We need a three-axis servo take-out robot for big injection presses, 850 to 1,300 tonnes. The buyers are mid-sized moulders of crates, bins and pallets. They order one or two at a time with a press, run three shifts, and repair things themselves with hand tools and catalogue spares. Plan on 200 a year. Works cost has to come in around €11,000 or the press dealers won't quote it.

It has to carry 25 kg including the gripper, with the centre of mass up to 100 mm in front of the tool face. Travel is 2,500 mm along the traverse, 1,350 mm along the clamp axis and 1,500 mm vertically, at 1.2, 1.2 and 2.4 m/s. It turns the part 90° from upright to flat. I want it back at the same spot within 0.5 mm. The tool's centre must get at least 1,000 mm below the platen's top. Raised, the bare robot must clear that top by 250 mm. Grippers need four vacuum circuits and two air-grip circuits.

It bolts onto the fixed platen: four M20 threads on 590 × 310 mm, long side along the traverse. Keep it within 4.0 m long, 2.6 m above the platen and 1,000 kg. The crane works over the mould, so with the arm drawn back nothing may stand more than 800 mm toward the mould from the middle of the bolt pattern, wherever the robot is on its traverse. Customers have 220 V single phase at 50 Hz, 4 kW for us, air at 0.5 MPa and a EUROMAP 67 socket on the press. If power or air fails, neither the arm nor the part may drop.

The designer's answer:

**Loads to design for**

I limit the tool's acceleration to 6.5 m/s². My mass estimates, to be weighed, are 112 kg for the carriage, 108 for the cross beam with its head, 36 and 29 for the arm's two stages, and 3 for the tool block. With the payload, the traverse moves 313 kg and the crosswise axis 201 kg.

**Keeping clear of crane and roof**

1. **The cross beam slides through the carriage with the arm on its nose.** A fixed cross beam with the arm running along it is simpler to cable. Its beam would always stand about 580 + 1,350 = 1,930 mm toward the mould, against 800 allowed. The sliding beam draws back to 676.

2. **The arm is a two-stage telescope.** A single stage must still reach its upper guide, whose top is at 1,179 mm, after dropping 1,500. Raised, it would stand at least 2,679 mm high, over the 2,600 limit. In the telescope a toothed belt doubles the first stage's 750 mm travel. The highest point is the cable chain, at 2,323.

3. **The traverse rails sit 750 mm above the platen.** The tool's centre then reaches 1,170 mm below the platen's top, and the raised tool block clears it by 283.

**A beam that must not twist**

4. **The traverse beam is a steel tube, 350 × 150 × 10.** Count all 201 kg at the extended arm: 201 × 9.81 × 1.93 = 3.8 kN m of roll. A closed tube has a torsion constant of about 94 million mm⁴. An open section from the same plate has 960 × 10³/3 = 0.32 million. At home, 405 mm past the last pedestal screw, the tube twists 0.2 mrad, or 0.4 mm at the arm.

5. **The pedestal is welded plate.** At the far end of travel the weights tip the foot with about 10 kN m along and 3.8 across. The worst M20 screw takes (10/0.59 + 3.8/0.31)/2 = 15 kN, or 15,000/245 = 61 N/mm². A casting would need a pattern for 200 a year.

6. **Ball rails of size 30, 25 and 20 guide the axes.** The roll gives 3,800/0.27 × 0.59 = 8.3 kN on the nearer traverse block, plus 0.9 kN of weight. Braking adds 201 × 6.5 × 1.93/0.435/2 = 2.9 kN sideways; the rating is 47.3 kN. A crosswise block sees about 6.5 kN from weight and 4 sideways, of its 32.7. At the head, 0.9 kN m of weight and braking gives a block 900/0.365/2 = 1.2 of its 17.8 kN.

**One belt drive, used three times**

7. **Open T10 belts are clamped at both ends, and each motor rides beside its belt.** Racks would carry more, but they cost more and need open grease above the mould. Two idlers wrap the belt round a 24-tooth pulley, which moves the axis 240 mm a turn. Twelve teeth carry, at 5.05 N per mm of width.

| Axis | Needed at the ramp | Motor, reducer | Rated / peak | Belt limit |
|---|---|---|---|---|
| Traverse | 313 × 6.5 = 2,035 N | 3.2 N m, 10:1 | 796 / 2,390 N | 3,030 N |
| Crosswise | 201 × 6.5 = 1,307 N | 2.4 N m, 10:1 | 597 / 1,790 N | 1,939 N |
| Lift | 1,470 + 264 × 3.25 = 2,328 N | 6.4 N m, 15:1 | 2,312 / 3,030 N | 3,030 N |

Friction and the motors' own inertia come on top. The lift's belt feels the second stage twice: 9.81 × (36 + 2 × 57) = 1,470 N.

8. **The lift has no counterbalance.** Holding takes 64 % of the motor's rating. With a 10:1 reducer it would take 92 %, so the lift gets 15:1 and runs at 4,500 rpm.

9. **Hydraulic shock absorbers end each linear axis.** The traverse carries 313 × 1.2²/2 = 225 J into a 390 J unit.

**Turning the part and not dropping it**

10. **An air cylinder turns the wrist.** Only two positions are needed, so a fourth servo would be money for nothing. The 63 bore pushes with 1,559 N. Through the link this gives 58 N m with the tool upright, where the payload asks 25 × 16.3 × 0.136 = 55 and the tool block about 1 more. With the tool upright the lift therefore ramps at only 4 m/s²: 25 × 13.8 × 0.136 + 1 = 48 N m, and 2.4 m/s is still reached. Braking from there takes 0.6 s, so the stop circuit cuts the drives after 0.7 s; after 0.5 the arm would still be moving.

11. **Without power, arm and part stay held.** A spring brake holds the lift. Check valves lock the wrist. Vacuum valves are open without current. Grippers close by spring and open by air, through valves that are shut without current; closed by air, they would hold only as long as the air. Parts on vacuum cups need such a gripper as a catch, within the 25 kg.

**Cables and air**

12. **The servo drives ride on the carriage.** Only mains, one signal cable and one air hose, each 12 mm thick, pass through the traverse chain. Its 90 mm bend is 7.5 times their thickness. The crosswise chain bends at 58 mm, only 4.8 times its 12 mm hose and 5.3 times the lift motor's 11 mm cable, so it needs a wider loop before release. The chain is cut to the stroke, so its loop stays in a tray behind the beam. The valves sit at the head, close to the gripper.

**Making 200 a year at that cost**

- Pedestal and housings: laser- or plasma-cut, bent and welded, with no tooling. Sheet gets weld nuts, since it is too thin for most threads.
- Traverse beam: stock tube with welded steel strips. After welding it is straightened to within 0.5 mm, and grinding the rail seats takes out the rest.
- Cross beam and arm stages: 6063-T6 extrusions. About 415 m a year of the cross beam alone pays for a die, and its inner webs cost nothing extra.
- Drive flanges, housings and wrist: milled 6061-T6. Pilot and idler bores are cut in one set-up, so the belt runs true.
- Idler and sheave pins, clevis and link: C45 steel. The clevis guide is bronze.
- Bought: motors, reducers, rails, belts, pulleys, bearings, valves, chains and safety controller.

**Assembly and service**

1. Bolt the beam to the pedestal with twelve M16 screws, shimmed straight and level.
2. Fit rails, blocks, stops, tray and junction box, and clamp the traverse belt at its near end.
3. Join cross beam and carriage, and set them on the traverse blocks.
4. Fit the bench-built drives; thread and tension their belts.
5. Add the control housing and the dowelled head plate.
6. Build the telescope on a bench. Clamp its doubling belt, jack the top yoke up 3 mm and shim it. Then hang it on the head.
7. Fit lift drive, valves, chains, cables and hood.

Drives come off as units, and the belts are open, so a drive belt changes without dismantling an axis. The doubling belt needs the arm on a bench.

**Check against the brief**

The model that follows has no catch for parts on vacuum cups, and cups are not released without one. The cycle it shows runs the lift alone, more gently while the tool is upright, and moves traverse and crosswise in turn.

| Target | Verdict |
|---|---|
| 25 kg, 100 mm out | To be tested: with the gentler upright ramp the wrist has 10 N m to spare, before friction; at 6.5 m/s² it would have only 2 |
| 2,500 / 1,350 / 1,500 mm; 90° | Met: strokes of 2,500, 1,350 and 2 × 750 mm; bolts stop the turn at 0 and 90° |
| 1.2 / 1.2 / 2.4 m/s | Traverse and crosswise met by gearing: 3,000/60/10 × 0.24 = 1.2 m/s. Lift to be tested: at full speed it takes 1,470 × 1.2/0.92 = 1.9 of the motor's 2 kW, before friction |
| Return within 0.5 mm | Not shown: work out belt stretch, reducer play and the arm's sway, then test |
| 1,000 below, 250 clear | Met: 1,170 and 283 mm, or 272 while the wrist turns |
| Four vacuum, two grip circuits | Met: four ejectors and two grip valves, each with its own coupling |
| Four M20 on 590 × 310 | Met: holes at ±295 mm along the traverse and ±155 across |
| 4.0 m long, 2.6 m high | Met: 3,603 and 2,323 mm |
| 1,000 kg | Likely, but not shown: 288 kg moving without payload and about 630 fixed, as drawn, make about 920, not the specified 880. Add up the parts list and weigh the first one |
| 800 mm toward the mould | Met by the bare robot: 676 mm, or 693 while the wrist turns. Upright, that leaves 124 for gripper and part; ask the buyer whether deeper ones may pass 800 |
| 220 V, 4 kW | Motors and 24 V supply total 3.9 kW before losses; to be tested. That leaves too little for losses, so the lift runs only while the other two axes stand, and those two speed up in turn, since together they would reach (2,035 + 1,307) × 1.2/0.95 = 4.2 kW. The most is then the lift's ramp, 2,328 × 1.2/0.92 = 3.0 kW, or 3.2 with the 24 V supply, but the cycle is longer |
| 0.5 MPa, EUROMAP 67 | EUROMAP 67 met by a 50-pole socket wired to it. Air to be tested: the wrist's 10 N m to spare allow a loss of 0.08 MPa on the way; at 6.5 m/s² its 2 would allow only 0.02 |
| Nothing drops without power | Designed in; to be tested |
| Nothing drops without air | Missed for parts on vacuum cups alone, which hold only as long as the air: the catch still has to be worked out for each gripper. Arm, wrist and gripped parts hold by design; to be tested |
| Three shifts | Open: the life of guides, belts and reducers has to be calculated, then tested |
| Hand tools, catalogue spares | Met for drives, guides, belts and valves. Missed for the two circuit boards, which are our own: catalogue control modules must replace them |
| €11,000 | Not costed until the parts list is priced; belts, air wrist, shared drive parts and untooled sheet serve it |

The weak spots are the wrist's torque, the lift motor's steady load and the air-loss case. If friction eats the first two margins, a larger bore and a larger motor are due. Vacuum cups also let go slowly, because they vent through the ejector's silencer; time this, and add a blow-off valve to each circuit if it is too slow.

design.py (build123d, millimetres) builds the pieces and their assembly, and ends with product, the parts list, where each made piece names the folder of its shop programs. Its other words: bodies: what moves as one, the first standing still; joins: how the copies of a body hold; joints: a tree, each at 0 in the pose drawn; stops: copies that meet at the end of a range; loops: pins that close a linkage; couples: gears, screws, belts and cables; cables: drawn only; order: each copy with the way it comes from, and how far; show: about six seconds of the product at work; stands: false if it is held, hung or bolted down; mounted: what a wall, door or bench holds; slings: cloth or cord fast to two bodies; part_of: the larger machine; yearly: how many are made in a year; spec: the ratings, loads, sizes and flows of such a product; drives: what moves each axis; tools: tool points with their payload. Part 1 of 5:

FILE: design.py
"""Three-axis servo take-out robot for injection moulding machines: bull-head layout, telescopic arm, pneumatic wrist.

x runs along the traverse beam, y along the clamp axis of the press with the arm toward -y, z up from the platen."""

import functools
import itertools
import math

from build123d import *


# ---------------------------------------------------------------- strokes and ratings
TRAVERSE_STROKE, CROSS_STROKE, VERTICAL_STROKE, FLIP = 2500, 1350, 1500, 90
LIFT_STROKE = VERTICAL_STROKE / 2  # the doubling belt gives the tool twice the first stage's travel
LIMIT_AT, OVERRUN = 6, 10  # from the end of a stroke to the limit switch, and to the shock absorber
PAYLOAD_KG, AIR_MPA = 25, 0.5  # with its centre up to 100 before the tool face; the drive's ramps keep the tool within 6.5 m/s2, and within 4 on the lift while it is upright
REDUCERS = {"traverse": (10, 0.95, 3000), "crosswise": (10, 0.95, 3000), "lift": (15, 0.92, 4500)}  # ratio, efficiency, the motor's rpm at full speed

# ---------------------------------------------------------------- standard sizes
PITCH = {3: 0.5, 4: 0.7, 5: 0.8, 6: 1, 8: 1.25, 10: 1.5, 16: 2, 20: 2.5}
FINE_PITCH = {12: 1, 25: 1.5}  # barrel switches and shock absorbers
CLEARANCE = {3: 3.4, 4: 4.5, 5: 5.5, 6: 6.6, 8: 9, 10: 11, 16: 17.5, 20: 22}
COUNTERBORE = {4: 8, 5: 10, 6: 11, 8: 14, 10: 18}
CAP_HEAD = {3: (5.5, 2.5), 4: (7, 3), 5: (8.5, 4), 6: (10, 5), 8: (13, 6), 10: (16, 8), 16: (24, 14), 20: (30, 17)}  # ISO 4762: head, key
BUTTON_HEAD = {4: (7.6, 2.2, 2.5), 5: (9.5, 2.75, 3), 6: (10.5, 3.3, 4)}  # ISO 7380: head, height, key
GUIDES = {  # ISO 12090 profile rails and their blocks; sizes 25 and 30 have the long blocks
    20: dict(w=20, h=17.5, waist=14.4, pitch=60, screw=5, hole=6, head=9.5, sink=8.5, top=30, gap=4.6, wide=44, long=77.5, steel=50.5, along=36, across=32, deep=6),
    25: dict(w=23, h=22, waist=16.6, pitch=60, screw=6, hole=7, head=11, sink=9, top=40, gap=5.5, wide=48, long=104.6, steel=78.6, along=50, across=35, deep=8),
    30: dict(w=28, h=26, waist=20.5, pitch=80, screw=8, hole=9, head=14, sink=12, top=45, gap=6, wide=60, long=120.4, steel=93, along=60, across=40, deep=10)}
BEARINGS = {6202: (15, 21.4, 35, 11), 6001: (12, 17.1, 28, 8)}  # bore, inner ring, outside, width
WASHERS = {16: (17, 30, 3), 20: (21, 37, 3)}  # ISO 7089
WELD_NUTS, LOCKING_NUTS = {4: (9, 3.5), 5: (10, 4)}, {4: (7, 3.2, 5), 5: (8, 4.7, 6.2)}  # DIN 929 and ISO 10511: flats, hexagon, whole height
NUT_COLLAR, NUT_PLAY = {4: (6, 0.65), 5: (7, 0.7)}, 0.1  # a weld nut's centring collar, and its play in the sheet's hole
EARTH_STUD, RING_TERMINAL = (6.5, 1, 12), (5.3, 9.5, 1, 6.7, 8.3, 22)  # ISO 13918: flange, its height, length; hole, ring, thickness, sleeve, its start and end
GROMMET_WALL, TRIM_WALL, RUBBER_LIP = 4, 1.5, (4, 2.2)
BUSHES = {"pivot": (16, 18, 20), "link": (10, 12, 15)}  # ISO 3547: bore, outside, length
CLIP, PORT_CORE, EAR_T = (9, 18.5, 1.1), 6.8, 3  # DIN 6799 clip; core hole for M8; a bought unit's fixing ears
BELT_PITCH, BELT_BACK, TOOTH_H, TOOTH_ROOT, TOOTH_TIP = 10, 2, 2.5, 5.3, 3.5  # T10 belt, ISO 17396
WIDE_BELT, NARROW_BELT, BELT_SQUEEZE = 50, 32, 0.4  # a tensioned belt's back is drawn this far into its idlers and clamps
TOOTH_FORCE, TEETH_CARRYING = 5.05, 12  # N on one tooth for each mm of width; the most that share a load
PRESS, SLIP, H7, LEAD_IN = -0.02, 0.03, 0.01, 0.5  # on a reamed hole's diameter: a pin is tight in it, slides in, or is pushed in by hand
F7, G6, END_FLOAT = -0.02, -0.01, 0.2  # on a pin that runs in bushes, or carries inner rings that stand still; a wheel's play along its pin
GROOVE_W, GROOVE_DEEP = 5.5, 2.7  # a clamp's grooves have upright flanks
PANEL_THREAD, PANEL_HOLE, PANEL_REACH, COUPLING_THREAD, COUPLING_H = 22, 22.4, 14, 14, 34  # M22 x 1.5 panel fittings, M14 x 1 bulkhead couplings

# ---------------------------------------------------------------- traverse beam and pedestal
DECK = 750  # the traverse rails' seat
BEAM_X, BEAM_W, BEAM_H, BEAM_R, CAP_T = (-1120, 2477), 350, 150, 20, 3
BEAM_WALL, STRIP_W, SEAT_H, SHOULDER_H = 10, 40, 5, 4  # welded strips give each rail a seat and a shoulder, which are ground in one run
STRIP_L, STRIP_COUNT = 560, 6  # each strip is in lengths that the mill takes
GRINDING = 0.5  # what is left on a face that is ground; the welded beam is straightened to within that
RELIEF = (3.5, 0.5)  # the groove between a ground seat and its shoulder
BEAM_TOP = DECK - SEAT_H
BEAM_Z = BEAM_TOP - BEAM_H
PAD_W, PAD_T = 40, 6
SEAT_SHIM = (60, PAD_W, 1)  # each screw of the seat is packed with these until the rails lie straight and level
FOOT_L, FOOT_W, FOOT_T, FOOT_BOLTS = 710, 370, 30, (295, 155)
SEAT_X, SEAT_W, SEAT_T = (-150, 1930), 340, 12  # the pedestal's top plate
SEAT_Z = BEAM_Z - PAD_T - SEAT_SHIM[2] - SEAT_T
SEAT_BOLT_X, SEAT_BOLT_Y = [-110 + 389 * k for k in range(6)], 136
SEAT_WINDOW, SEAT_WINDOW_X = (380, 140), (130, 860, 1590)
PEDESTAL_W, SIDE_T, SIDE_R = 230, 12, 35
HEEL_X, KNEE_Z, BELLY_ANGLE = -350, 120, 13.3
WINDOW, WINDOW_X, WINDOW_Z = (130, 65), (82, 1158), 441
GUSSET_X, GUSSET_H, GUSSET_T = 222, 210, 12
WEB_T, BELLY_X, BELLY_RISE, BELLY_BEND = 8, (310, 1878), 13, 12
BACK_RECESS, RIB_X = 12, (480, 1300)
TRAVERSE_RAIL_X, TRAVERSE_RAIL_L, TRAVERSE_RAIL_Y = 725, STRIP_COUNT * STRIP_L, 135
RAIL_END_L, RAIL_END_H = 20, 28
TRAVERSE_ANCHOR_X, ANCHOR_PAD = (-900, 2260), (212, 80, 170, 62)  # length, width, and the middle and length of the slot for the screws
TRAY_X, TRAY_W, TRAY_H, TRAY_T, TRAY_Z = (960, 2400), 110, 70, 2, 620  # it holds the chain's loop at both ends of the stroke
TRAY_BRACKET_X, TRAY_BRACKET_W, TRAY_BRACKET_T = (1020, 1680, 2340), 80, 5
JUNCTION_X, JUNCTION, JUNCTION_T, REGULATOR_X = 630, (280, 118, 132), 2, 860
JUNCTION_FITTING_X, GLAND_AT, STRIP, STRIP_Y, STRIP_POLES = (-100, -55, 90), [(58, -20), (94, -20), (76, 22)], (36, 96, 30), 36, 12
PRESS_SOCKET_X, PRESS_SOCKET, PRESS_SOCKET_HOLES, PRESS_INSERT = 18, (56, 102, 4), (42, 92), (48, 74, 18)  # the 50-pole housing of EUROMAP 67
SAFETY = (70, 110, 45)  # the safety controller

# ---------------------------------------------------------------- belt drive, the same on all three axes
PULLEY_TEETH, PULLEY_D, PULLEY_FLANGE, PULLEY_Y = 24, 74.6, 82, 90
IDLER_D, IDLER_BORE, IDLER_END, IDLER_PIN_D, IDLER_COLLAR, IDLER_STUB, PIN_EDGE = 60, 29, 4, 15 + G6, 20, 15, 0.8
IDLER_STUB_D = 15.01  # only the stub is tight, in the flange
IDLER_X = PULLEY_D / 2 + BELT_BACK + IDLER_D / 2
BELT_LAND = 10  # from the face that carries a belt to the land between its teeth
IDLER_LIFT = BELT_LAND + BELT_BACK + IDLER_D / 2
HOUSING_HALF, HOUSING_WING, HOUSING_Y, HOUSING_FLOOR, HOUSING_ROOM = 74, 102, (-26, 44, 155), 12, 14
HOUSING_SCREWS, HOUSING_WINDOW = (61, 18), (56, 20)
FLANGE_T, CROSS_FLANGE_T, EAR_X, EAR_H, LIFT_EAR_Y = 22, 30, 150, 25, -10
REDUCER_W, REDUCER_Z, REDUCER_NECK, REDUCER_PILOT, REDUCER_CIRCLE = 130, (63, 97, 110), 90, 80, 100
WASHER_T, PULLEY_END, PULLEY_ACCESS, IDLER_SPACER = 3, 3, 42, (15.1, 20)
SHAFT_D, SHAFT_SHOULDER, SHAFT_Z, KEY, KEY_Z = 25, 35, (25, 72), (8, 7, 40), 48  # DIN 6885 key
MOTORS = {  # frame, pilot, bolt circle, screw, flange, shaft, shaft length, length, N m
    "traverse": (80, 70, 90, 5, 10, 19, 35, 136, 3.2),
    "crosswise": (80, 70, 90, 5, 10, 19, 35, 116, 2.4),
    "lift": (130, 110, 145, 8, 12, 22, 35, 190, 6.4)}
ANCHOR_GRIP, ANCHOR_H, ANCHOR_FLANK, ANCHOR_PLAY, ANCHOR_KERB, CLAMP_T = TEETH_CARRYING * BELT_PITCH, 18, 14, 14, 1.5, 10  # a clamp grips as many teeth as the pulley; the slots give 7 each way
ANCHOR_L, ANCHOR_BOLTS = {WIDE_BELT: 170, NARROW_BELT: ANCHOR_GRIP}, {WIDE_BELT: (139, 153), NARROW_BELT: (34, 64)}  # a wide anchor is screwed down by its tail, a narrow one by its flanks
CLAMP_SCREW_X = {WIDE_BELT: (15, 105), NARROW_BELT: (10, 86)}
TENSIONER, TENSIONER_GAP, TENSIONER_BOLTS, PULL_AT, PULL_DEEP = (30, 60), 8, (7.5, 22.5), (23, 6), 25
STOP, STOP_BOLTS, HOLDER, HOLDER_SCREWS, HOLDER_AXIS, SINK = (65, 25, 38), (14, 34, 54), (50, 60, 36), (12, 21), 19, 8.5
ABSORBERS = {"Long": (40, 130, 390), "Short": (25, 110, 220)}  # hydraulic shock absorbers: stroke, body, joules
ABSORBER_THREAD, ABSORBER_ROD, ABSORBER_CAP, ABSORBER_OUT, ABSORBER_NUT = 25, 8, (18, 10), 15, (30, 8)  # the body stands this far out of its holder
SENSOR, SENSOR_HOLES, SENSOR_SINK, SENSOR_FACE = (50, 25, 40), 17, 8, 16  # the block switch senses through its side
BARREL, BARREL_NUT, SENSING_GAP = (12, 65), (17, 4), 2.5  # the barrel switches sense 4 through their ends
DOG, DOG_SINK, HOME_LEAD, FLAG_H, FLAG_T = (100, 14, 25), 5.5, 56, 60, 3  # a home switch stands this far before its limit switch, over the middle of the near dog

# ---------------------------------------------------------------- carriage
CARRIAGE_X, CARRIAGE_Y, CARRIAGE_T = (-900, -262), (-187, 240), 20
CARRIAGE_Z = DECK + GUIDES[30]["top"] + CARRIAGE_T  # its top
TRAVERSE_BLOCK_X, CROSS_BLOCK_Y = (-770, -335), (-133, 186)  # the arm's weight falls near their middle
TRAVERSE_DRIVE_X, CROSS_DRIVE_Y = -740, -80
TRAVERSE_HOLDER_X, TRAVERSE_HOLDER_Y, CROSS_HOLDER_Y = (-597, -380), 74, (-45, 105)
TRAVERSE_LIMIT, ZONE_SWITCH, CROSS_LIMIT = (-690, -90), (-718, -64), (-601, -20)
CLEAR_FROM, ZONE_DOG_L = 1200, 680  # from this travel on the arm is clear of the mould, and two dogs end to end keep the zone switch on
CHEEK_L, CHEEK_T, CHEEK_FOOT, CHEEK_FOOT_T, CHEEK_SINK, FRONT_W, FRONT_T, FRONT_SCREW_Z = 78, 26, 30, 10, 12, 164, 12, (26, 49)

# ---------------------------------------------------------------- control housing and hood, x from their middle, y from the traverse beam's, z from the floor's underside
CONTROL_X, CONTROL_Z, CONTROL_HALF, CONTROL_Y, CONTROL_T = -451, 1145, 176, (13, 451), 3
LEG_H, NEAR_LEG_Y, FAR_LEG_Y = CONTROL_Z - CARRIAGE_Z, (77, 217), (125, 235)
POST_X, POST_T, POST_OVAL, POST_OVAL_Z = (66, 173), 4, (62, 34), (-85, -170, -255)
REAR_WALL_H, FRONT_WALL_H, FRONT_CORNER, POST_LIP = 114, 42, (146, 36), 53
SIDE_RIM = [(36, 52), (52, 52), (160, 137), (432, 137), (432, 114)]  # under the hood
LOUVRE, LOUVRE_SLOT, LOUVRE_PITCH, LOUVRE_ANGLE = [(112, 41), (251, 41), (318, 96), (179, 96)], 5, 10.5, 14
LEG_HOLES = [(148, -148), (148, -186), (148, -267), (192, 14)]
HOOD_T, HOOD_SCREWS = 1.5, [(47, 41), (420, 127)]
HOOD_BAND = [(150, 10, 27), (112, 10, 233), (112, 125, 325), (112, 397, 325), (160, 460, 117)]  # the band's edge, front to rear
HOOD_SHOULDER, HOOD_STEP_Y = [(56, 216), (136, 280), (365, 280)], (50, 170)
SERVO_DRIVE, SERVO_DRIVE_X, SERVO_DRIVE_Y = (60, 150, 170), (-128, -58, 12), 122
SUPPLY, SUPPLY_AT = (97, 159, 30), (112, 122)
GEAR = {"contactor": ((45, 70, 85), (-146, 268)), "breaker": ((36, 70, 75), (-102, 268)), "control breaker": ((18, 70, 75), (-71, 268)), "filter": ((50, 70, 40), (-33, 268))}
RESISTOR, RESISTOR_AT, FAN, FAN_AT = (40, 140, 20), (-36, 350), (92, 25, 82.5), (100, 60)
FLOOR_HOLES, FLOOR_HOLE_R = [((24, 270), (44, 70)), ((-148, 412), (30, 50))], 10
CONTROLLER, CONTROLLER_AT, VALVE_BOARD, STANDOFF_H = (100, 172), (115, 298), (100, 80), 12
BOARD_T, BOARD_R, BOARD_EDGE, CONTROLLER_MIDDLE = 1.6, 2, 6, 24
CONTROLLER_SOCKETS = {"supply": (-32, -66), "machine": (-34, -12), "head": (-33, 22), "drives": (24, -70), "sensors": (38, 59), "outputs": (34, -13)}
VALVE_SOCKETS = {"bus": (40, 16), "valves": (0, -28), "switches": (-34, 4), "arm": (-20, 30)}

# ---------------------------------------------------------------- cross beam and head
ARM_X = -515  # middle of the cross beam and of both stages
CROSS_Y, CROSS_W, CROSS_H, CROSS_WALL, CROSS_LAND = (-340, 1737), 140, 160, 6, 12
CROSS_Z = CARRIAGE_Z + GUIDES[25]["top"] + CROSS_H / 2
CROSS_PORTS, CROSS_DOWELS, DOWEL, DOWEL_DEEP = [(22, -66), (56, 14), (56, 66)], (63, -73), (6, 24), 15
CROSS_RAIL_Y, CROSS_RAIL_L, CROSS_RAIL_X = 730, 1980, 45
RIB = (6, 2.5)  # the profiles have a raised land and a rib for each rail, which are finished to a seat and a shoulder
LAND_FROM = 880  # the second stage's lands are finished from here up, for its block plates
KEEPER, KEEPER_Y, KEEPER_SCREWS = (105, 13, 2.5), [-112 + 125 * k for k in range(15)], 35  # they hold the datum rail against its shoulder
SPARE_HOLE_Y, SPARE_HOLE_Z = [1130] + [1270 + 16 * k for k in range(5)], 948
CROSS_BELT_Z, CROSS_ANCHOR_Y, CROSS_CABLE_Y, CABLE_HOLE = 908, (-220, 1570), (-290, 1490), 40
TAIL_T = 6
HEAD_X, HEAD_Z, HEAD_T, HEAD_NOTCH = (-672, -411), (730, 1208), 20, (-648, 160)
HEAD_Y = CROSS_Y[0] - HEAD_T  # its front
LIFT_BLOCK_Z, LIFT_DRIVE_Z = (775, 1140), 1030
STOP_ARM_Z, STOP_ARM_T, STOP_ARM_X, STOP_ARM_SCREWS, STOP_LANE, HEAD_EAR_X = (845, 1215), 60, (-633, -659), 18, -27, -540
STOP_ARM_NOSE, LIFT_ABSORBER, LIFT_LIMIT_Y = (-620, -595, -516), (-614, -472), -504  # the nose's back, its tip and its front

# ---------------------------------------------------------------- valve box, from the lower rear corner of its back plate
VALVE_BOX_Y, VALVE_BOX_Z, VALVE_BOX_T, VALVE_PLATE_T = -283, 763, 1.5, 3
VALVE_SECTION = [(0, 0), (-187, 0), (-222, 37), (-222, 370), (-187, 395), (0, 395)]
VALVE_LOW, VALVE_HIGH, VALVE_STEP_Z, VALVE_SCREW_Y, VALVE_SCREW_Z = 138, 178, (117, 161), -21, (16, 379)
SILENCER_AT, SILENCER = (78, -66), (36, 30)
DISPLAY_WINDOW, DISPLAY_Y, DISPLAY_Z, KNOCKOUT_Z = (44, 36), (-159, -98), (327, 279), 232
SWITCH_BODY, SWITCH_SCREWS = (38, 32, 28), 10
ISLAND_AT, ISLAND, EJECTOR, EJECTOR_AT, VALVE_BOARD_AT = (-142, 85), (130, 90, 75), (18, 44, 70), [(-190, 178), (-160, 178), (-130, 178), (-100, 178)], (-130, 305)
VALVE_PITCH, ISLAND_TUBES, EJECTOR_PORTS = 17.5, [(6,), (6,), (6,), (6,), (8, 8), (6, 6)], {6: -14, 4: -2, 8: 10}  # each port is for its own size of tube
DISPLAY_FOOT_Z, BRACKET_T, CHAIN_FOOT_H, LIFT_SENSOR = (222, 250), 2, 183, (-502, 1170)

# ---------------------------------------------------------------- telescope
STAGE_W, STAGE_D, STAGE_WALL, STAGE_LAND, STAGE_PORT, STAGE_RAIL_X = 146, 100, 5, 10, (63, 41.5), 50
BELT_STRETCH = 3  # of the doubling belt, for about 550 N
STAGE_Y, STAGE_Z = HEAD_Y - GUIDES[20]["top"] - STAGE_D / 2, (690, 2160 + BELT_STRETCH / 2)
STAGE_RAIL_Z, STAGE_RAIL_L, LIFT_ANCHOR_Z = 1395, 1410, (876, 1946)
BLOCK_PLATE, BLOCK_PLATE_SCREWS, ACCESS_D, ARM_BLOCK_Z = (STAGE_W, 120, 10), (47, 50), 11, (1545, 1985)
ARM_Y, ARM_Z = STAGE_Y - STAGE_D - GUIDES[20]["top"] - BLOCK_PLATE[2], (597, 2045)
YOKE_BASE, YOKE_H, YOKE_L, YOKE_X = 10, 76, 144, (22, 46)
SHEAVE_TEETH, SHEAVE_D, SHEAVE_FLANGE, SHEAVE_W, SHEAVE_Y, SHEAVE_Z, SHEAVE_PIN_D = 16, 49, 55, 38, 35, 40, 12 + G6
SHEAVE_PIN_HEAD, SHEAVE_PIN_TIP, SHEAVE_SPACER, PIN_LOCK_L = (18, 4), 5, (12.1, 16), 30
STRAND = SHEAVE_Y + SHEAVE_D / 2  # from the first stage's middle to the doubling belt's land
GRIP_W, GRIP_T, GRIP_L, GRIP_SCREWS = 55, 6, ANCHOR_GRIP, (22.5, (-50, -20, 20, 50))  # the head's grip is twice as long, for both ends of the belt
HEAD_CLAMP_Z, ARM_CLAMP_Z, SPACER_FLANGE, SPACER_WEB, SPACER_SCREWS = STAGE_Z[1] - 1080, 2060, 12, 32, (40, -30, -100)
SHIM_T, SHIM_W, JACK_AT, JACK_L = 3, 18, (66.5, 24), 16  # four screws jack the top yoke up to tension the doubling belt, and two shims hold it there
POST_W, POST_L, POST_H, BELT_POST_T = 74, 100, 70, 6
COVER_T, COVER_Y, ARM_TOP_T, ARM_FOOT_T = 2, (-56, 63), 6, 15  # from the second stage's middle
COVER_HALF = STAGE_W / 2 + COVER_T
COVER_SCREW_Z, SIDE_LAND_Y = (660, 1680, 1980), 26
DUCT_Y, DUCT_Z, DUCT_SLANT, DUCT_POST, DUCT_POST_Y, DUCT_POST_Z = (-52, 30), (778, 1567), 43, 40, (-STAGE_PORT[1], 22), 1172
HANGER_T, HANGER_Z, HANGER_OVAL_Z = 3, (1750, 1873, 2000), (1896, 1955)
HANGER_X, HANGER_OVAL, HANGER_FLANGE = (82, 150, 188), (70, 30), (97, 40)
SADDLE_AT, SADDLE = (128, 44), (20, 12, 5)
BAR_STEP = (118, -26)  # beyond the socket the bar is only as wide as the couplings
BAR_T, BAR_L, BAR_Y, BAR_Z, COUPLING_X, COUPLING_Y, SOCKET_SIZE = 3, 185, (-58, 10), 569, [22 + 30 * k for k in range(6)], -42, (24, 60, 32)

# ---------------------------------------------------------------- wrist, from its pivot
PIVOT_Y, PIVOT_Z, PIVOT_D, PIN_D = -640, 339, 16, 10
WRIST_W, WRIST_Y, WRIST_BOSS, WRIST_GAP, WRIST_PANEL = 98, (2, 88), 21, 52, 2.5
WRIST_TOP = ARM_Z[0] - ARM_FOOT_T - PIVOT_Z
WRIST_SCREW_X, WRIST_SCREW_Y = 43.75, (14, 45, 76)
CYLINDER_BORE, CYLINDER_W, CYLINDER_L, CYLINDER_HOLES, CYLINDER_Y, ROD_D, ROD_NOSE = 63, 75.5, 109, 56.5, 47, 16, 8  # ISO 21287
CRANK, CLEVIS_L, CLEVIS_W, CLEVIS_BASE, FORK, LINK_T, EYE_R = 29, 34, 32, 12, 16, 15, 11
CYLINDER_STROKE, ROD_TRAVEL = 60, 2 * CRANK  # the stop bolts, not the piston, end the flip
ROD_OUT = (CYLINDER_STROKE + ROD_TRAVEL) / 2
ROD_Z = WRIST_TOP - CYLINDER_L - ROD_NOSE - ROD_OUT  # the rod's shoulder, with the tool upright
ROD_PIN_Z = ROD_Z - CLEVIS_L
LINK_L = math.hypot(CYLINDER_Y - CRANK, ROD_PIN_Z + CRANK)
SLIDE_PAD, SLIDE_PAD_SCREWS, SLIDE_PAD_Z = (76, 70, 6), (32.25, (-21, 21)), 81  # the clevis runs between this pad and two gibs, which take the link's side thrust both ways
GUIDE_PLAY, GIB_T, GIB_LIP, GIB_SCREWS = 0.1, 8, 6, (-26, 0, 26)
SLIDE_PAD_Y = CYLINDER_Y + EYE_R + GUIDE_PLAY
TOOL_W, TOOL_Y, TOOL_Z, LUG_W, LUG_R = 94, (-36, -17), (-56, 39), 51.6, 18
WRIST_BACK = [(88, 94), (58, 32), (56, -4)]
TOOL_POCKET, TOOL_POCKET_DEEP, FORK_Y = (30, 16), 5, 18
WRIST_WINDOW_Z, CYLINDER_ROOM = 96, (38.5, 8.5, 126)  # half width, front and floor of its pocket
WRIST_STOP_X, WRIST_STOP_Z, WRIST_STOP_Y, WRIST_HEEL_Z, STOP_BOLT_L, STOP_BOLT_HEAD = 37, 36, 42, -4, 25, 5.3

# ---------------------------------------------------------------- cable chains: middle lines, a third number is a bend's radius
CHAIN_W, CHAIN_H, CHAIN_PITCH, CHAIN_SCREWS = 90, 35, 46, 25
CHAIN_WALL = 2  # the links are drawn joined, in one thin wall
TRAVERSE_CHAIN_Y, VERTICAL_CHAIN_X = 270, -305
TRAVERSE_LOOP_X, TRAVERSE_LOOP_R = 1190, 90  # the chain is cut to the stroke, so that its loop stays in the tray and short of the beam's end
LOWER_RUN_Z = TRAY_Z + TRAY_T + CHAIN_H / 2
TRAVERSE_CHAIN = [(-400, CONTROL_Z - CHAIN_H / 2), (-170, CONTROL_Z - CHAIN_H / 2, 1300), (TRAVERSE_LOOP_X, 815, TRAVERSE_LOOP_R), (TRAVERSE_LOOP_X, LOWER_RUN_Z, TRAVERSE_LOOP_R),
                  (TRAY_BRACKET_X[0] - CHAIN_PITCH / 2, LOWER_RUN_Z)]
CROSS_CHAIN = [(395, 1232), (560, 1232, 2000), (1180, 1208, 3000), (1727, 1152, 58), (1727, CROSS_Z + (CROSS_H + CHAIN_H) / 2, 58), (1545, CROSS_Z + (CROSS_H + CHAIN_H) / 2)]
VERTICAL_CHAIN = [(-616, 1815), (-616, 2305, 120), (-364, 2305, 120), (VALVE_BOX_Y - 2 * VALVE_PLATE_T - CHAIN_H / 2, 1850, 1500), (VALVE_BOX_Y - 2 * VALVE_PLATE_T - CHAIN_H / 2, 1095)]


# ================================================================ features
TURNS = {"+X": (0, 90, 0), "-X": (0, -90, 0), "+Y": (-90, 0, 0), "-Y": (90, 0, 0), "+Z": (0, 0, 0), "-Z": (180, 0, 0)}
CUT = Mode.SUBTRACT


def both(size, about=0):
    return about - size, about + size


def frame(origin, x, z):
    return Plane(origin, x, z).location


def facing(way, xs, ys, zs):
    """A grid of places whose z points that way. Holes go in against it, and a screw's head stands on it."""
    rows = [v if isinstance(v, (tuple, list)) else [v] for v in (xs, ys, zs)]
    return [Location(point, TURNS[way]) for point in itertools.product(*rows)]


def carried(base, places, out=0):
    """The places as the frame base carries them, moved out along their own z."""
    return [base * place * Pos(0, 0, out) for place in places]


def behind(places, depth):
    """The places that face the other way, that far in."""
    return [place * frame((0, 0, -depth), (1, 0, 0), (0, 0, -1)) for place in places]


def seen_from(base, places, out=0):
    return carried(base.inverse(), places, out)


def block(xs, ys, zs, mode=Mode.ADD):
    with Locations(Pos(*[(a + b) / 2 for a, b in (xs, ys, zs)])):
        Box(*[abs(b - a) for a, b in (xs, ys, zs)], mode=mode)


def boss(places, d, height, mode=Mode.ADD):
    with Locations(*places):
        Cylinder(d / 2, height, align=(Align.CENTER, Align.CENTER, Align.MIN), mode=mode)


def drill(places, d, depth):
    with Locations(*places):
        Cylinder(d / 2, depth, align=(Align.CENTER, Align.CENTER, Align.MAX), mode=CUT)


def clear(places, size, depth, sink=0):
    """Clearance holes for screws of that size, counterbored as deep as sink."""
    drill(places, CLEARANCE[size], depth)
    if sink:
        drill(places, COUNTERBORE[size], sink)


def tap(places, size, depth):
    """Blind threads, with the core hole three pitches deeper."""
    drill(places, size, depth)
    drill(places, round(size - PITCH[size] + 0.01, 1), depth + 3 * PITCH[size])


def nut_holes(places, size, depth):
    """Holes in sheet for the collars of weld nuts."""
    drill(places, NUT_COLLAR[size][0] + NUT_PLAY, depth)


def ream(places, d, depth):
    """Fitted holes, with a lead-in."""
    drill(places, d, depth)
    with Locations(*places):
        Cone(d / 2, d / 2 + LEAD_IN, LEAD_IN, align=(Align.CENTER, Align.CENTER, Align.MAX), mode=CUT)


def rounded(points, closed=True):
    """A wire through the points; a third number rounds that corner."""
    flat, ends = [Vector(p[0], p[1]) for p in points], []
    for k, (point, here) in enumerate(zip(points, flat)):
        if len(point) == 2:
            ends.append((here, None, here))
            continue
        a, b = (flat[k - 1] - here).normalized(), (flat[(k + 1) % len(flat)] - here).normalized()
        half = math.acos(a.dot(b)) / 2
        reach = point[2] / math.tan(half)
        ends.append((here + a * reach, here + (a + b).normalized() * point[2] * (1 / math.sin(half) - 1), here + b * reach))
    edges = []
    for k, (start, middle, end) in enumerate(ends):
        if middle is not None:
            edges.append(Edge.make_three_point_arc(start, middle, end))
        onward = ends[(k + 1) % len(ends)][0]
        if (closed or k < len(ends) - 1) and (onward - end).length > 1e-6:
            edges.append(Edge.make_line(end, onward))
    return Wire(edges)


def outline(points, mode=Mode.ADD):
    """That shape, in the sketch at hand."""
    area = sum(a[0] * b[1] - b[0] * a[1] for a, b in zip(points, points[1:] + points[:1]))
    add(Face(rounded(points if area > 0 else points[::-1])), mode=mode)


def mirrored(half):
    """The whole of an outline whose half at +x is given."""
    return half + [(-p[0], *p[1:]) for p in half[::-1]]


def corners(xs, ys, radius=0):
    return [(x, y, radius) if radius else (x, y) for x, y in ((xs[0], ys[0]), (xs[1], ys[0]), (xs[1], ys[1]), (xs[0], ys[1]))]


# ---------------------------------------------------------------- sheet metal
def sides(points):
    return list(zip(points, points[1:] + points[:1]))


def normal_of(points):
    return sum((a.cross(b) for a, b in sides(points)), Vector()).normalized()


def inset(points, amounts):
    """A flat polygon with each side moved in by its amount."""
    normal = normal_of(points)
    lines = [(a + normal.cross((b - a).normalized()) * amount, (b - a).normalized()) for (a, b), amount in zip(sides(points), amounts)]
    return [p + u * ((q - p).cross(v).dot(normal) / u.cross(v).dot(normal)) for (p, u), (q, v) in zip(lines[-1:] + lines[:-1], lines)]


def shared(side, points):
    """Which side of the polygon lies along that side, if any."""
    start, way, length = side[0], (side[1] - side[0]).normalized(), (side[1] - side[0]).length
    for k, ends in enumerate(sides(points)):
        along = sorted((p - start).dot(way) for p in ends)
        if all((p - start).cross(way).length < 1e-4 for p in ends) and min(along[1], length) - max(along[0], 0) > 1:
            return k


def fold(t, inward, facets, beside=(), radius=None, relief=0):
    """Adds a sheet folded from flat facets, drawn on the face from which its thickness runs inward.
    Each later facet begins with the two corners of the bend on which it hangs. Where facets meet without
    a bend, or meet one that stands beside them, they stop corner to corner for a weld. A relief shortens the bends at both ends."""
    radius = radius or t
    facets, beside = [[Vector(p) for p in facet] for facet in facets], [[Vector(p) for p in facet] for facet in beside]
    if normal_of(facets[0]).dot(Vector(inward)) > 0:
        facets[0].reverse()
    bends = []
    for child, facet in list(enumerate(facets))[1:]:
        parent, k = next((n, k) for n in range(child) if (k := shared(facet[:2], facets[n])) is not None)
        if (facet[1] - facet[0]).dot(sides(facets[parent])[k][1] - sides(facets[parent])[k][0]) > 0:
            facets[child] = [facet[1], facet[0], *facet[:1:-1]]
        bends.append((parent, k, child))

    def meeting(n, k, other):
        """The angle through which the sheet turns at that side, and whether it turns inward."""
        (a, b), (c, d) = sides(facets[n])[k], sides(other)[shared(sides(facets[n])[k], other)]
        out, onward = (b - a).cross(normal_of(facets[n])).normalized(), normal_of(other).cross(d - c).normalized()
        return math.acos(out.dot(onward)), onward.dot(normal_of(facets[n])) < 0

    amounts = [[0] * len(facet) for facet in facets]
    for n, facet in enumerate(facets):
        for (k, side), other in itertools.product(enumerate(sides(facet)), facets + beside):
            if other is not facet and shared(side, other) is not None:
                angle, inner = meeting(n, k, other)
                amounts[n][k] = max(amounts[n][k], t * math.tan(angle / 2) * inner + 0.1)
    for parent, k, child in bends:
        angle, inner = meeting(parent, k, facets[child])
        amounts[parent][k] = amounts[child][0] = (radius + t * inner) * math.tan(angle / 2)
    flats = [inset(facet, amount) for facet, amount in zip(facets, amounts)]
    solids = [Solid.extrude(Face(Wire.make_polygon(flat)), normal_of(flat) * -t) for flat in flats]
    for parent, k, child in bends:
        angle, inner = meeting(parent, k, facets[child])
        (a, b), normal = sides(flats[parent])[k], normal_of(facets[parent])
        way = (b - a).normalized()
        low, high = sorted((p - a).dot(way) for p in flats[child][:2])
        low, high = max(low, 0) + relief, min(high, (b - a).length) - relief
        centre = a + way * low + normal * (-radius - t if inner else radius)
        ray = [normal * (1 if inner else -1) * math.cos(turn) + way.cross(normal) * math.sin(turn) for turn in (0, angle / 2, angle)]
        arcs = [Edge.make_three_point_arc(*[centre + v * r for v in ray]) for r in (radius, radius + t)]
        ends = [Edge.make_line(centre + v * radius, centre + v * (radius + t)) for v in ray[::2]]
        solids.append(Solid.extrude(Face(Wire([arcs[0], ends[1], arcs[1], ends[0]])), way * (high - low)))
    add(solids[0].fuse(*solids[1:], tol=1e-5).clean())


def band(path, along, span):
    """The facets of a strip that follows a path of (a, b) points and spans that range along the third axis."""
    def point(p, s):
        return {"X": (s, *p), "Y": (p[0], s, p[1]), "Z": (*p, s)}[along]
    return [[point(a, span[0]), point(a, span[1]), point(b, span[1]), point(b, span[0])] for a, b in zip(path, path[1:])]


# ================================================================ where the units stand
X, Y, Z = Vector(1, 0, 0), Vector(0, 1, 0), Vector(0, 0, 1)
BELT_W = {"traverse": WIDE_BELT, "crosswise": NARROW_BELT, "lift": WIDE_BELT}
FLANGES = {"traverse": FLANGE_T, "crosswise": CROSS_FLANGE_T, "lift": FLANGE_T}
AXES = list(BELT_W)


def pocket(width):
    return width + HOUSING_ROOM


BEAM = Pos(0, 0, BEAM_Z)
CARRIAGE = Pos(ARM_X, 0, CARRIAGE_Z)
CONTROL = Pos(CONTROL_X, 0, CONTROL_Z)
JUNCTION_BOX = Pos(JUNCTION_X, BEAM_W / 2, BEAM_TOP - BEAM_H / 2)
STRIP_PLACE = JUNCTION_BOX * frame((JUNCTION_T - JUNCTION[0] / 2, STRIP_Y, 0), Y, X)
SAFETY_PLACE = JUNCTION_BOX * frame((0, JUNCTION_T, 0), Z, Y)
PRESS_SOCKET_PLACE = JUNCTION_BOX * frame((PRESS_SOCKET_X, JUNCTION[1] + JUNCTION_T, 0), X, Y)
REGULATOR = Pos(REGULATOR_X, BEAM_W / 2, BEAM_TOP - BEAM_H / 2)
CROSS = frame((ARM_X, CROSS_Y[0], CROSS_Z), X, -Y)  # the beam's section at its nose
TAIL = CROSS * Pos(0, 0, CROSS_Y[0] - CROSS_Y[1] - TAIL_T)
VALVE_BOX = Pos(HEAD_X[1] + VALVE_PLATE_T, VALVE_BOX_Y, VALVE_BOX_Z)
SILENCER_PLACE = VALVE_BOX * frame((*SILENCER_AT, 0), X, -Z)
STAGE = Pos(ARM_X, STAGE_Y, STAGE_Z[0])
ARM = Pos(ARM_X, ARM_Y, ARM_Z[0])
ARM_TOP, ARM_FOOT = Pos(ARM_X, ARM_Y, ARM_Z[1]), frame((0, 0, -ARM_FOOT_T), X, -Z)  # the second is the foot's underside, seen from ARM
WRIST = Pos(ARM_X, PIVOT_Y, PIVOT_Z)
BAR = Pos(ARM_X + COVER_HALF, ARM_Y, BAR_Z)
HANGER = Pos(ARM_X + COVER_HALF, VERTICAL_CHAIN[0][0] - CHAIN_H / 2 - HANGER_T, HANGER_Z[0])
SADDLE_PLACE = HANGER * frame((SADDLE_AT[0], HANGER_T, SADDLE_AT[1]), X, Y)
POST = Pos(ARM_X, STAGE_Y - STRAND - BELT_BACK, ARM_Z[1] + ARM_TOP_T)
SENSOR_BRACKET = Pos(HEAD_X[1], *LIFT_SENSOR)
CROSS_FACE, STAGE_FACE = ARM_X + CROSS_W / 2, ARM_X - STAGE_W / 2  # the faces that carry a belt
LIFT_BELT_Y = HEAD_Y - FLANGE_T - pocket(WIDE_BELT) / 2

# A drive's frame: x along the belt, y from the idlers toward the pulley, z from the flange into the housing.
DRIVE = {"traverse": frame((TRAVERSE_DRIVE_X, pocket(WIDE_BELT) / 2, DECK + IDLER_LIFT), X, -Y),
         "crosswise": frame((CROSS_FACE + IDLER_LIFT, CROSS_DRIVE_Y, CROSS_BELT_Z + pocket(NARROW_BELT) / 2), Y, -Z),
         "lift": frame((STAGE_FACE - IDLER_LIFT, HEAD_Y - FLANGE_T, LIFT_DRIVE_Z), Z, -Y)}
REDUCER = {axis: DRIVE[axis] * Pos(0, PULLEY_Y, -FLANGES[axis]) for axis in AXES}
MOTOR = {axis: REDUCER[axis] * Pos(0, 0, -REDUCER_Z[2]) for axis in AXES}
IDLERS = {axis: carried(DRIVE[axis], facing("+Z", both(IDLER_X), 0, 0)) for axis in AXES}
CHEEK_H = CROSS_BELT_Z - pocket(NARROW_BELT) / 2 - HOUSING_FLOOR - CARRIAGE_Z
STAND = Pos(CROSS_FACE + IDLER_LIFT + PULLEY_Y, CROSS_DRIVE_Y, CARRIAGE_Z)
CHEEKS = [STAND * Rot(0, 0, turn) * Pos(0, HOUSING_SCREWS[0], 0) for turn in (0, 180)]
FRONT = STAND * frame((CHEEK_L / 2, 0, 0), Y, X)

# An anchor's frame: x away from the span, z out of the face. The second of each pair has the tensioner.
ANCHORS = {"traverse": [frame((x, 0, DECK), way, Z) for x, way in zip(TRAVERSE_ANCHOR_X, (-X, X))],
           "crosswise": [frame((CROSS_FACE, y, CROSS_BELT_Z), way, X) for y, way in zip(CROSS_ANCHOR_Y, (-Y, Y))],
           "lift": [frame((STAGE_FACE, LIFT_BELT_Y, z), way, -X) for z, way in zip(LIFT_ANCHOR_Z, (-Z, Z))]}
SPANS = {axis: (ANCHORS[axis][1].position - ANCHORS[axis][0].position).length for axis in AXES}

# A shock absorber's frame: z toward its stop, from its holder's front. A holder's and a stop's: x the same way, z out of the face. The first of each pair ends the way home.
STROKES = {"traverse": TRAVERSE_STROKE, "crosswise": CROSS_STROKE, "lift": LIFT_STROKE}
ABSORBER_KINDS = {"traverse": ("Long", "Long"), "crosswise": ("Short", "Short"), "lift": ("Short", "Long")}
HOLDERS = {"traverse": [frame((x, TRAVERSE_HOLDER_Y, CARRIAGE_Z - CARRIAGE_T), way, -Z) for x, way in zip(TRAVERSE_HOLDER_X, (-X, X))],
           "crosswise": [frame((ARM_X, y, CARRIAGE_Z), way, Z) for y, way in zip(CROSS_HOLDER_Y, (-Y, Y))]}
STOP_ARMS = [Pos(0, 0, z) for z in STOP_ARM_Z]
ABSORBER_SEATS = {axis: carried(holders[0], facing("+X", HOLDER[0] / 2, 0, HOLDER_AXIS)) + carried(holders[1], facing("+X", HOLDER[0] / 2, 0, HOLDER_AXIS)) for axis, holders in HOLDERS.items()}
ABSORBER_SEATS["lift"] = [frame((*LIFT_ABSORBER, z + s * STOP_ARM_T / 2), X, Z * s) for z, s in zip(STOP_ARM_Z, (-1, 1))]


def stop_face(axis, k):
    """The point on a shock absorber's axis where its stop stands, with the robot at home."""
    reach = ABSORBER_OUT + ABSORBERS[ABSORBER_KINDS[axis][k]][0] + ABSORBER_CAP[1] + OVERRUN + k * STROKES[axis]
    return (ABSORBER_SEATS[axis][k] * Pos(0, 0, reach)).position


STOPS = {"traverse": [frame((stop_face("traverse", k).X, TRAVERSE_HOLDER_Y, BEAM_TOP), way, Z) for k, way in enumerate((-X, X))],
         "crosswise": [frame((ARM_X, stop_face("crosswise", k).Y, CROSS_Z - CROSS_H / 2), way, -Z) for k, way in enumerate((-Y, Y))],
         "lift": [frame((STAGE_FACE, STAGE_Y + STOP_LANE, stop_face("lift", k).Z), way, -X) for k, way in enumerate((-Z, Z))]}


def end_dogs(limit, stroke, length):
    """The middles of the two dogs or flags whose edges meet a limit switch just outside the stroke."""
    return limit - LIMIT_AT - length / 2, limit + stroke + LIMIT_AT + length / 2


# A barrel switch's frame: z out of its sensing face, toward the dogs.
CROSS_DOG_Z = CROSS_Z - CROSS_H / 2 + 10
TRAVERSE_DOGS = [Pos(x, TRAVERSE_LIMIT[1], BEAM_TOP) for x in end_dogs(TRAVERSE_LIMIT[0], TRAVERSE_STROKE, DOG[0])]
ZONE_DOGS = [Pos(ZONE_SWITCH[0] + CLEAR_FROM + ZONE_DOG_L * (k + 0.5), ZONE_SWITCH[1], BEAM_TOP) for k in (0, 1)]
CROSS_DOGS = [frame((ARM_X - CROSS_W / 2, y, CROSS_DOG_Z), Y, -X) for y in end_dogs(CROSS_LIMIT[1], CROSS_STROKE, DOG[0])]
TRAVERSE_SWITCHES = [frame((*at, BEAM_TOP + DOG[2] + SENSING_GAP), X, -Z) for at in ((TRAVERSE_LIMIT[0] - HOME_LEAD, TRAVERSE_LIMIT[1]), TRAVERSE_LIMIT, ZONE_SWITCH)]
CROSS_SWITCHES = facing("+Z", CROSS_LIMIT[0], (CROSS_LIMIT[1] - HOME_LEAD, CROSS_LIMIT[1]), CROSS_DOG_Z - DOG[1] / 2 - SENSING_GAP)
LIFT_LIMIT = facing("+X", STAGE_FACE - FLAG_T - SENSING_GAP, LIFT_LIMIT_Y, STOP_ARM_Z[1])[0]
BARRELS = TRAVERSE_SWITCHES + CROSS_SWITCHES + [LIFT_LIMIT]
BARREL_SEATS = [Pos(place.position.X, place.position.Y, CARRIAGE_Z) for place in BARRELS[:-1]] + facing("-X", STOP_ARM_NOSE[0], LIFT_LIMIT_Y, STOP_ARM_Z[1])
ARM_UP_SWITCH, FLAG_Y = SENSOR_BRACKET * frame((-SENSOR[1] / 2, 0, 0), Y, Z), STAGE_Y - SIDE_LAND_Y - 8  # its own +y, the sensing side, looks at the first flag
FLAGS = [frame((ARM_X + STAGE_W / 2, FLAG_Y, LIFT_SENSOR[1] + SENSOR[2] - FLAG_H / 2), Y, X)]
FLAGS += [frame((STAGE_FACE, FLAG_Y, z), Y, -X) for z in end_dogs(STOP_ARM_Z[1], LIFT_STROKE, FLAG_H)]

# A rail's frame: x along it, z out of its seat. A block's frame lies on the seat too.
TRAVERSE_RAILS = [Pos(TRAVERSE_RAIL_X, y, DECK) for y in both(TRAVERSE_RAIL_Y)]
RAIL_STRIPS = [frame((TRAVERSE_RAIL_X + STRIP_L * (k - (STRIP_COUNT - 1) / 2), s * TRAVERSE_RAIL_Y, DECK), X * s, Z) for s in (-1, 1) for k in range(STRIP_COUNT)]
TRAVERSE_BLOCKS = [Pos(x, y, DECK) for x in TRAVERSE_BLOCK_X for y in both(TRAVERSE_RAIL_Y)]
RAIL_ENDS = [Pos(x, y, BEAM_TOP) for x in both((TRAVERSE_RAIL_L + RAIL_END_L) / 2, TRAVERSE_RAIL_X) for y in both(TRAVERSE_RAIL_Y)]
CROSS_RAILS = [frame((x, CROSS_RAIL_Y, CROSS_Z - CROSS_H / 2), Y, -Z) for x in both(CROSS_RAIL_X, ARM_X)]
KEEPERS = [frame((ARM_X + CROSS_RAIL_X + (GUIDES[25]["w"] + KEEPER[1]) / 2, y, CROSS_Z - CROSS_H / 2), Y, -Z) for y in KEEPER_Y]
CROSS_BLOCKS = [frame((x, y, CROSS_Z - CROSS_H / 2), Y, -Z) for x in both(CROSS_RAIL_X, ARM_X) for y in CROSS_BLOCK_Y]
STAGE_RAILS = [frame((x, STAGE_Y + s * STAGE_D / 2, STAGE_RAIL_Z), Z, Y * s) for s in (1, -1) for x in both(STAGE_RAIL_X, ARM_X)]
LIFT_BLOCKS = [frame((x, STAGE_Y + STAGE_D / 2, z), Z, Y) for z in LIFT_BLOCK_Z for x in both(STAGE_RAIL_X, ARM_X)]

ARM_BLOCKS = [frame((x, STAGE_Y - STAGE_D / 2, z), Z, -Y) for z in ARM_BLOCK_Z for x in both(STAGE_RAIL_X, ARM_X)]
BLOCK_PLATES = [frame((ARM_X, ARM_Y + STAGE_D / 2, z), X, Y) for z in ARM_BLOCK_Z]

YOKES = [frame((ARM_X, STAGE_Y, STAGE_Z[0]), X, -Z), frame((ARM_X, STAGE_Y, STAGE_Z[1]), X, Z)]
SHEAVES = [yoke * frame((0, y, SHEAVE_Z), Y, X) for yoke in YOKES for y in both(SHEAVE_Y)]
PIN_LOCKS = [yoke * place for yoke in YOKES for way, s in (("-Y", -1), ("+Y", 1)) for place in facing(way, -sum(YOKE_X) / 2, s * YOKE_L / 2, SHEAVE_Z)]
HEAD_GRIP, ARM_GRIP = [frame((ARM_X, STAGE_Y + s * (STRAND - GRIP_T), z), X, Y * s) for s, z in ((1, HEAD_CLAMP_Z), (-1, ARM_CLAMP_Z))]
SHIMS = [YOKES[1] * Rot(0, 0, turn) * Pos(0, 0, -SHIM_T) for turn in (0, 180)]
CABLE_HOLES = facing("+Z", ARM_X, CROSS_CABLE_Y, CROSS_Z + CROSS_H / 2)
GRIP_SPACER_T = HEAD_Y - STAGE_Y - STRAND - BELT_BACK
GRIP_SPACER = HEAD_GRIP * Pos(0, 0, GRIP_T + BELT_BACK)
TRAY_BRACKETS = [Pos(x, BEAM_W / 2, TRAY_Z - TRAY_BRACKET_T) for x in TRAY_BRACKET_X]
CHAINS = {"traverse": (TRAVERSE_CHAIN, frame((0, TRAVERSE_CHAIN_Y, 0), X, -Y), (1, 1)),  # line, plane, the side that is screwed down at each end
          "crosswise": (CROSS_CHAIN, frame((ARM_X, 0, 0), Y, X), (-1, 1)),
          "lift": (VERTICAL_CHAIN, frame((VERTICAL_CHAIN_X, 0, 0), Y, X), (1, 1))}
CHAIN_SHELF = Pos(ARM_X, CONTROL_Y[1] - CONTROL_T, CROSS_CHAIN[0][1] - CHAIN_H / 2)
CHAIN_FOOT = Pos(VERTICAL_CHAIN_X, VALVE_BOX_Y - VALVE_PLATE_T, VERTICAL_CHAIN[-1][1])
CHAIN_FOOT_X = both(CHAIN_W / 2 + VALVE_PLATE_T + 4, VERTICAL_CHAIN_X - VALVE_BOX.position.X)
FLOOR = CONTROL * Pos(0, 0, CONTROL_T)
SERVO_DRIVES = [FLOOR * Pos(x, SERVO_DRIVE_Y, 0) for x in SERVO_DRIVE_X]
GEAR_PLACES = {name: FLOOR * Pos(*at, 0) for name, (size, at) in GEAR.items()}
RESISTOR_PLACE, SUPPLY_PLACE = FLOOR * Pos(*RESISTOR_AT, 0) * Rot(0, 0, 90), FLOOR * Pos(*SUPPLY_AT, 0)
GEAR_SEATS = [(GEAR[name][0], place) for name, place in GEAR_PLACES.items()] + [(RESISTOR, RESISTOR_PLACE)]
FAN_PLACE = CONTROL * frame((FAN_AT[0], CONTROL_Y[1] - CONTROL_T, FAN_AT[1]), X, -Y)
CONTROLLER_PLACE = FLOOR * Pos(*CONTROLLER_AT, STANDOFF_H)
ISLAND_PLACE = VALVE_BOX * frame((0, *ISLAND_AT), Y, X)
EJECTORS = [VALVE_BOX * frame((0, *at), Y, X) for at in EJECTOR_AT]
VALVE_BOARD_PLACE = VALVE_BOX * frame((STANDOFF_H, *VALVE_BOARD_AT), Y, X)
SWITCH_X = VALVE_HIGH - VALVE_BOX_T - 3 - SWITCH_BODY[2]  # the switches' backs
SWITCHES = [VALVE_BOX * frame((SWITCH_X, y, z), Y, X) for z in DISPLAY_Z for y in DISPLAY_Y]
CYLINDER = WRIST * frame((0, CYLINDER_Y, WRIST_TOP), X, -Z)
SLIDE_PAD_PLACE = WRIST * frame((0, SLIDE_PAD_Y, SLIDE_PAD_Z), -X, Y)
GIBS = [SLIDE_PAD_PLACE * frame((s * (CLEVIS_W / 2 + GUIDE_PLAY), 0, 0), X * s, -Z) for s in (-1, 1)]
EARTHS = {"Junction box": JUNCTION_BOX * frame((-40, JUNCTION_T, 50), -X, Y), "Junction lid": JUNCTION_BOX * frame((-45, JUNCTION[1], 38), -X, -Y),
          "Control floor": FLOOR * frame((45, 398, 0), -X, Z), "Near hood side": CONTROL * frame((CONTROL_HALF, 350, 210), -Y, -X)}
CLEVIS = WRIST * Pos(0, CYLINDER_Y, ROD_PIN_Z)
LINK = WRIST * frame((0, CRANK, -CRANK), (0, CYLINDER_Y - CRANK, ROD_PIN_Z + CRANK), X)


# ---------------------------------------------------------------- hole patterns, each in its own piece's frame, where the head bears
def rail_holes(size, length):
    guide = GUIDES[size]
    count = int((length - 16) // guide["pitch"]) + 1
    return facing("+Z", [(k - (count - 1) / 2) * guide["pitch"] for k in range(count)], 0, 0)


def block_holes(size):
    return facing("+Z", both(GUIDES[size]["along"] / 2), both(GUIDES[size]["across"] / 2), GUIDES[size]["top"])


def on_circle(d, way, z):
    return facing(way, both(d / 2 / math.sqrt(2)), both(d / 2 / math.sqrt(2)), z)


def clamp_holes(width):
    return facing("+Z", CLAMP_SCREW_X[width], both((width + ANCHOR_FLANK) / 2), BELT_LAND)


def anchor_bolts(width):
    return facing("+Z", ANCHOR_BOLTS[width], 0 if width == WIDE_BELT else both((width + ANCHOR_FLANK) / 2), 0)


def ear_holes(size):
    return facing("+Z", 0, both(size[1] / 2 + 7), EAR_T)


def board_holes(size):
    """One in each corner, and on the controller a pair between them."""
    return facing("+Z", both(size[0] / 2 - BOARD_EDGE), both(size[1] / 2 - BOARD_EDGE) + (CONTROLLER_MIDDLE,) * (size == CONTROLLER), 0)


def chain_holes(axis, end):
    """The two screws of a chain's end link, in the robot's frame, on the face that the link is screwed to."""
    line, plane, mounts = CHAINS[axis]
    tip, onward = (Vector(*p[:2]) for p in (line[:2] if end == 0 else line[:-3:-1]))
    way = (onward - tip).normalized()
    out = Z.cross(way) * mounts[end] * (1 if end == 0 else -1)
    return [plane * frame(tip + way * CHAIN_PITCH / 2 + out * CHAIN_H / 2 + Z * z, way, -out) for z in both(CHAIN_SCREWS)]


def each(bases, places, out=0):
    return [place for base in bases for place in carried(base, places, out)]


HOUSING_HOLES = facing("+Z", both(HOUSING_SCREWS[0]), both(HOUSING_SCREWS[1], PULLEY_Y), 0)
EAR_SEAT = CARRIAGE_Z - DECK - IDLER_LIFT
TRAVERSE_EARS = facing("+Y", (*both(120), *both(139)), EAR_SEAT, -FLANGE_T / 2)
LIFT_EARS = facing("+Z", both(128), (2, 30), -FLANGE_T)
CHEEK_HOLES = facing("+Z", both(25), CHEEK_T / 2 + CHEEK_FOOT - 11, 0)
FRONT_HOLES = facing("+Z", both(HOUSING_SCREWS[0]), FRONT_SCREW_Z, 0)
TENSIONER_HOLES, PULL_HOLES = facing("+Z", TENSIONER_BOLTS, 0, 0), facing("+X", TENSIONER[0], both(PULL_AT[0]), PULL_AT[1])
TENSIONERS = {axis: ANCHORS[axis][1] * Pos(ANCHOR_L[BELT_W[axis]] + TENSIONER_GAP, 0) for axis in AXES}
STOP_HOLES, HOLDER_HOLES = facing("+Z", STOP_BOLTS, 0, 0), facing("+Z", both(HOLDER_SCREWS[0]), both(HOLDER_SCREWS[1]), 0)
ALL_HOLDERS = HOLDERS["traverse"] + HOLDERS["crosswise"]
SENSOR_FIXING, FLAG_HOLES, KEEPER_HOLES = facing("+Z", both(SENSOR_HOLES), 0, 0), facing("+Z", 8, both(12), 0), facing("+Z", both(KEEPER_SCREWS), 0, 0)
DOG_HOLES, ZONE_DOG_HOLES = facing("+Z", both(30), 0, 0), facing("+Z", both(220), 0, 0)
SEAT_HOLES = facing("-Z", SEAT_BOLT_X, both(SEAT_BOLT_Y), SEAT_Z)
FOOT_HOLES = facing("+Z", both(FOOT_BOLTS[0]), both(FOOT_BOLTS[1]), FOOT_T)
TRAY_BRACKET_HOLES = facing("+Y", both(22), 0, 95)
JUNCTION_HOLES, REGULATOR_HOLES = facing("+Y", both(90), 0, both(35)), facing("+Y", both(34), 0, 35)
LID_HOLES = facing("+Y", both(JUNCTION[0] / 2 - 13), JUNCTION[1], both(45))
FITTINGS = facing("+Y", JUNCTION_FITTING_X, JUNCTION[1] + JUNCTION_T, 0)
GLANDS = [facing("+X", JUNCTION[0] / 2, *at)[0] for at in GLAND_AT]
PRESS_SOCKET_FIXING = facing("+Z", both(PRESS_SOCKET_HOLES[0] / 2), both(PRESS_SOCKET_HOLES[1] / 2), 0)
POST_FOOT_HOLES = facing("+Z", (POST_X[0] + 18, POST_X[0] + 60), (135, 195), -LEG_H)
FAR_FOOT_HOLES = facing("+Z", 24 - CONTROL_HALF, (FAR_LEG_Y[0] + 20, FAR_LEG_Y[1] - 20), -LEG_H)
HOOD_HOLES = [place for way, x in (("-X", -CONTROL_HALF), ("+X", CONTROL_HALF)) for y, z in HOOD_SCREWS for place in facing(way, x, y, z)]
SUPPLY_HOLES, FAN_HOLES = facing("-Z", both(33), both(66), 0), facing("-Z", both(FAN[2] / 2), both(FAN[2] / 2), -CONTROL_T)
CROSS_PORT_HOLES = [place for x, y in CROSS_PORTS for place in facing("+Z", both(x), y, 0)]
TAIL_HOLES = [place for x, y in CROSS_PORTS[::2] for place in facing("-Z", both(x), y, 0)]
DOWEL_HOLES = facing("+Z", both(CROSS_DOWELS[0]), CROSS_DOWELS[1], 0)
STOP_ARM_HOLES = facing("+Y", STOP_ARM_X, HEAD_Y, both(STOP_ARM_SCREWS))
GRIP_HOLES = facing("+Z", both(GRIP_SCREWS[0]), GRIP_SCREWS[1], GRIP_T)
HEAD_GRIP_HOLES = each([Pos(0, y) for y in both(GRIP_L / 2)], GRIP_HOLES)
SPACER_HOLES = facing("+Z", 0, SPACER_SCREWS, GRIP_SPACER_T)
VALVE_PLATE_HOLES = facing("+X", -VALVE_PLATE_T, HEAD_Y + HEAD_T / 2 - VALVE_BOX_Y, (60, 200, 350))
DISPLAY_FOOT_HOLES = facing("+X", 0, DISPLAY_Y, DISPLAY_FOOT_Z[0] + 9)
SWITCH_HOLES, ISLAND_HOLES = facing("-Z", both(SWITCH_SCREWS), both(SWITCH_SCREWS), 0)[::3], facing("+Z", both(ISLAND[0] / 2 - 6), both(ISLAND[1] / 2 - 15), 0)
SENSOR_BRACKET_HOLES = facing("+X", 0, (14, 32), -52)
PORT_HOLES = facing("+Z", both(STAGE_PORT[0]), both(STAGE_PORT[1]), 0)
JACK_HOLES = facing("+Z", both(JACK_AT[0]), both(JACK_AT[1]), 0)
BLOCK_PLATE_HOLES = facing("-Z", both(BLOCK_PLATE_SCREWS[0]), both(BLOCK_PLATE_SCREWS[1]), 0)
POST_HOLES = facing("+Z", both(15), (-POST_L + 14, -POST_L + 54), 0)
COVER_HOLES = [place for way, x in (("-X", -STAGE_W / 2), ("+X", STAGE_W / 2)) for place in facing(way, x, SIDE_LAND_Y, [z - ARM_Z[0] for z in COVER_SCREW_Z])]
DUCT_HOLES = facing("+X", STAGE_W / 2, DUCT_POST_Y, DUCT_POST_Z - ARM_Z[0])
HANGER_HOLES = facing("+X", STAGE_W / 2, both(SIDE_LAND_Y), [z - ARM_Z[0] for z in (HANGER_Z[0] + 25, HANGER_Z[1] - 25)])
BAR_HOLES = facing("+X", 0, (-20, 0), ARM_Z[0] - ARM_FOOT_T / 2 - BAR_Z)
COUPLINGS = facing("+Z", COUPLING_X, COUPLING_Y, BAR_T)
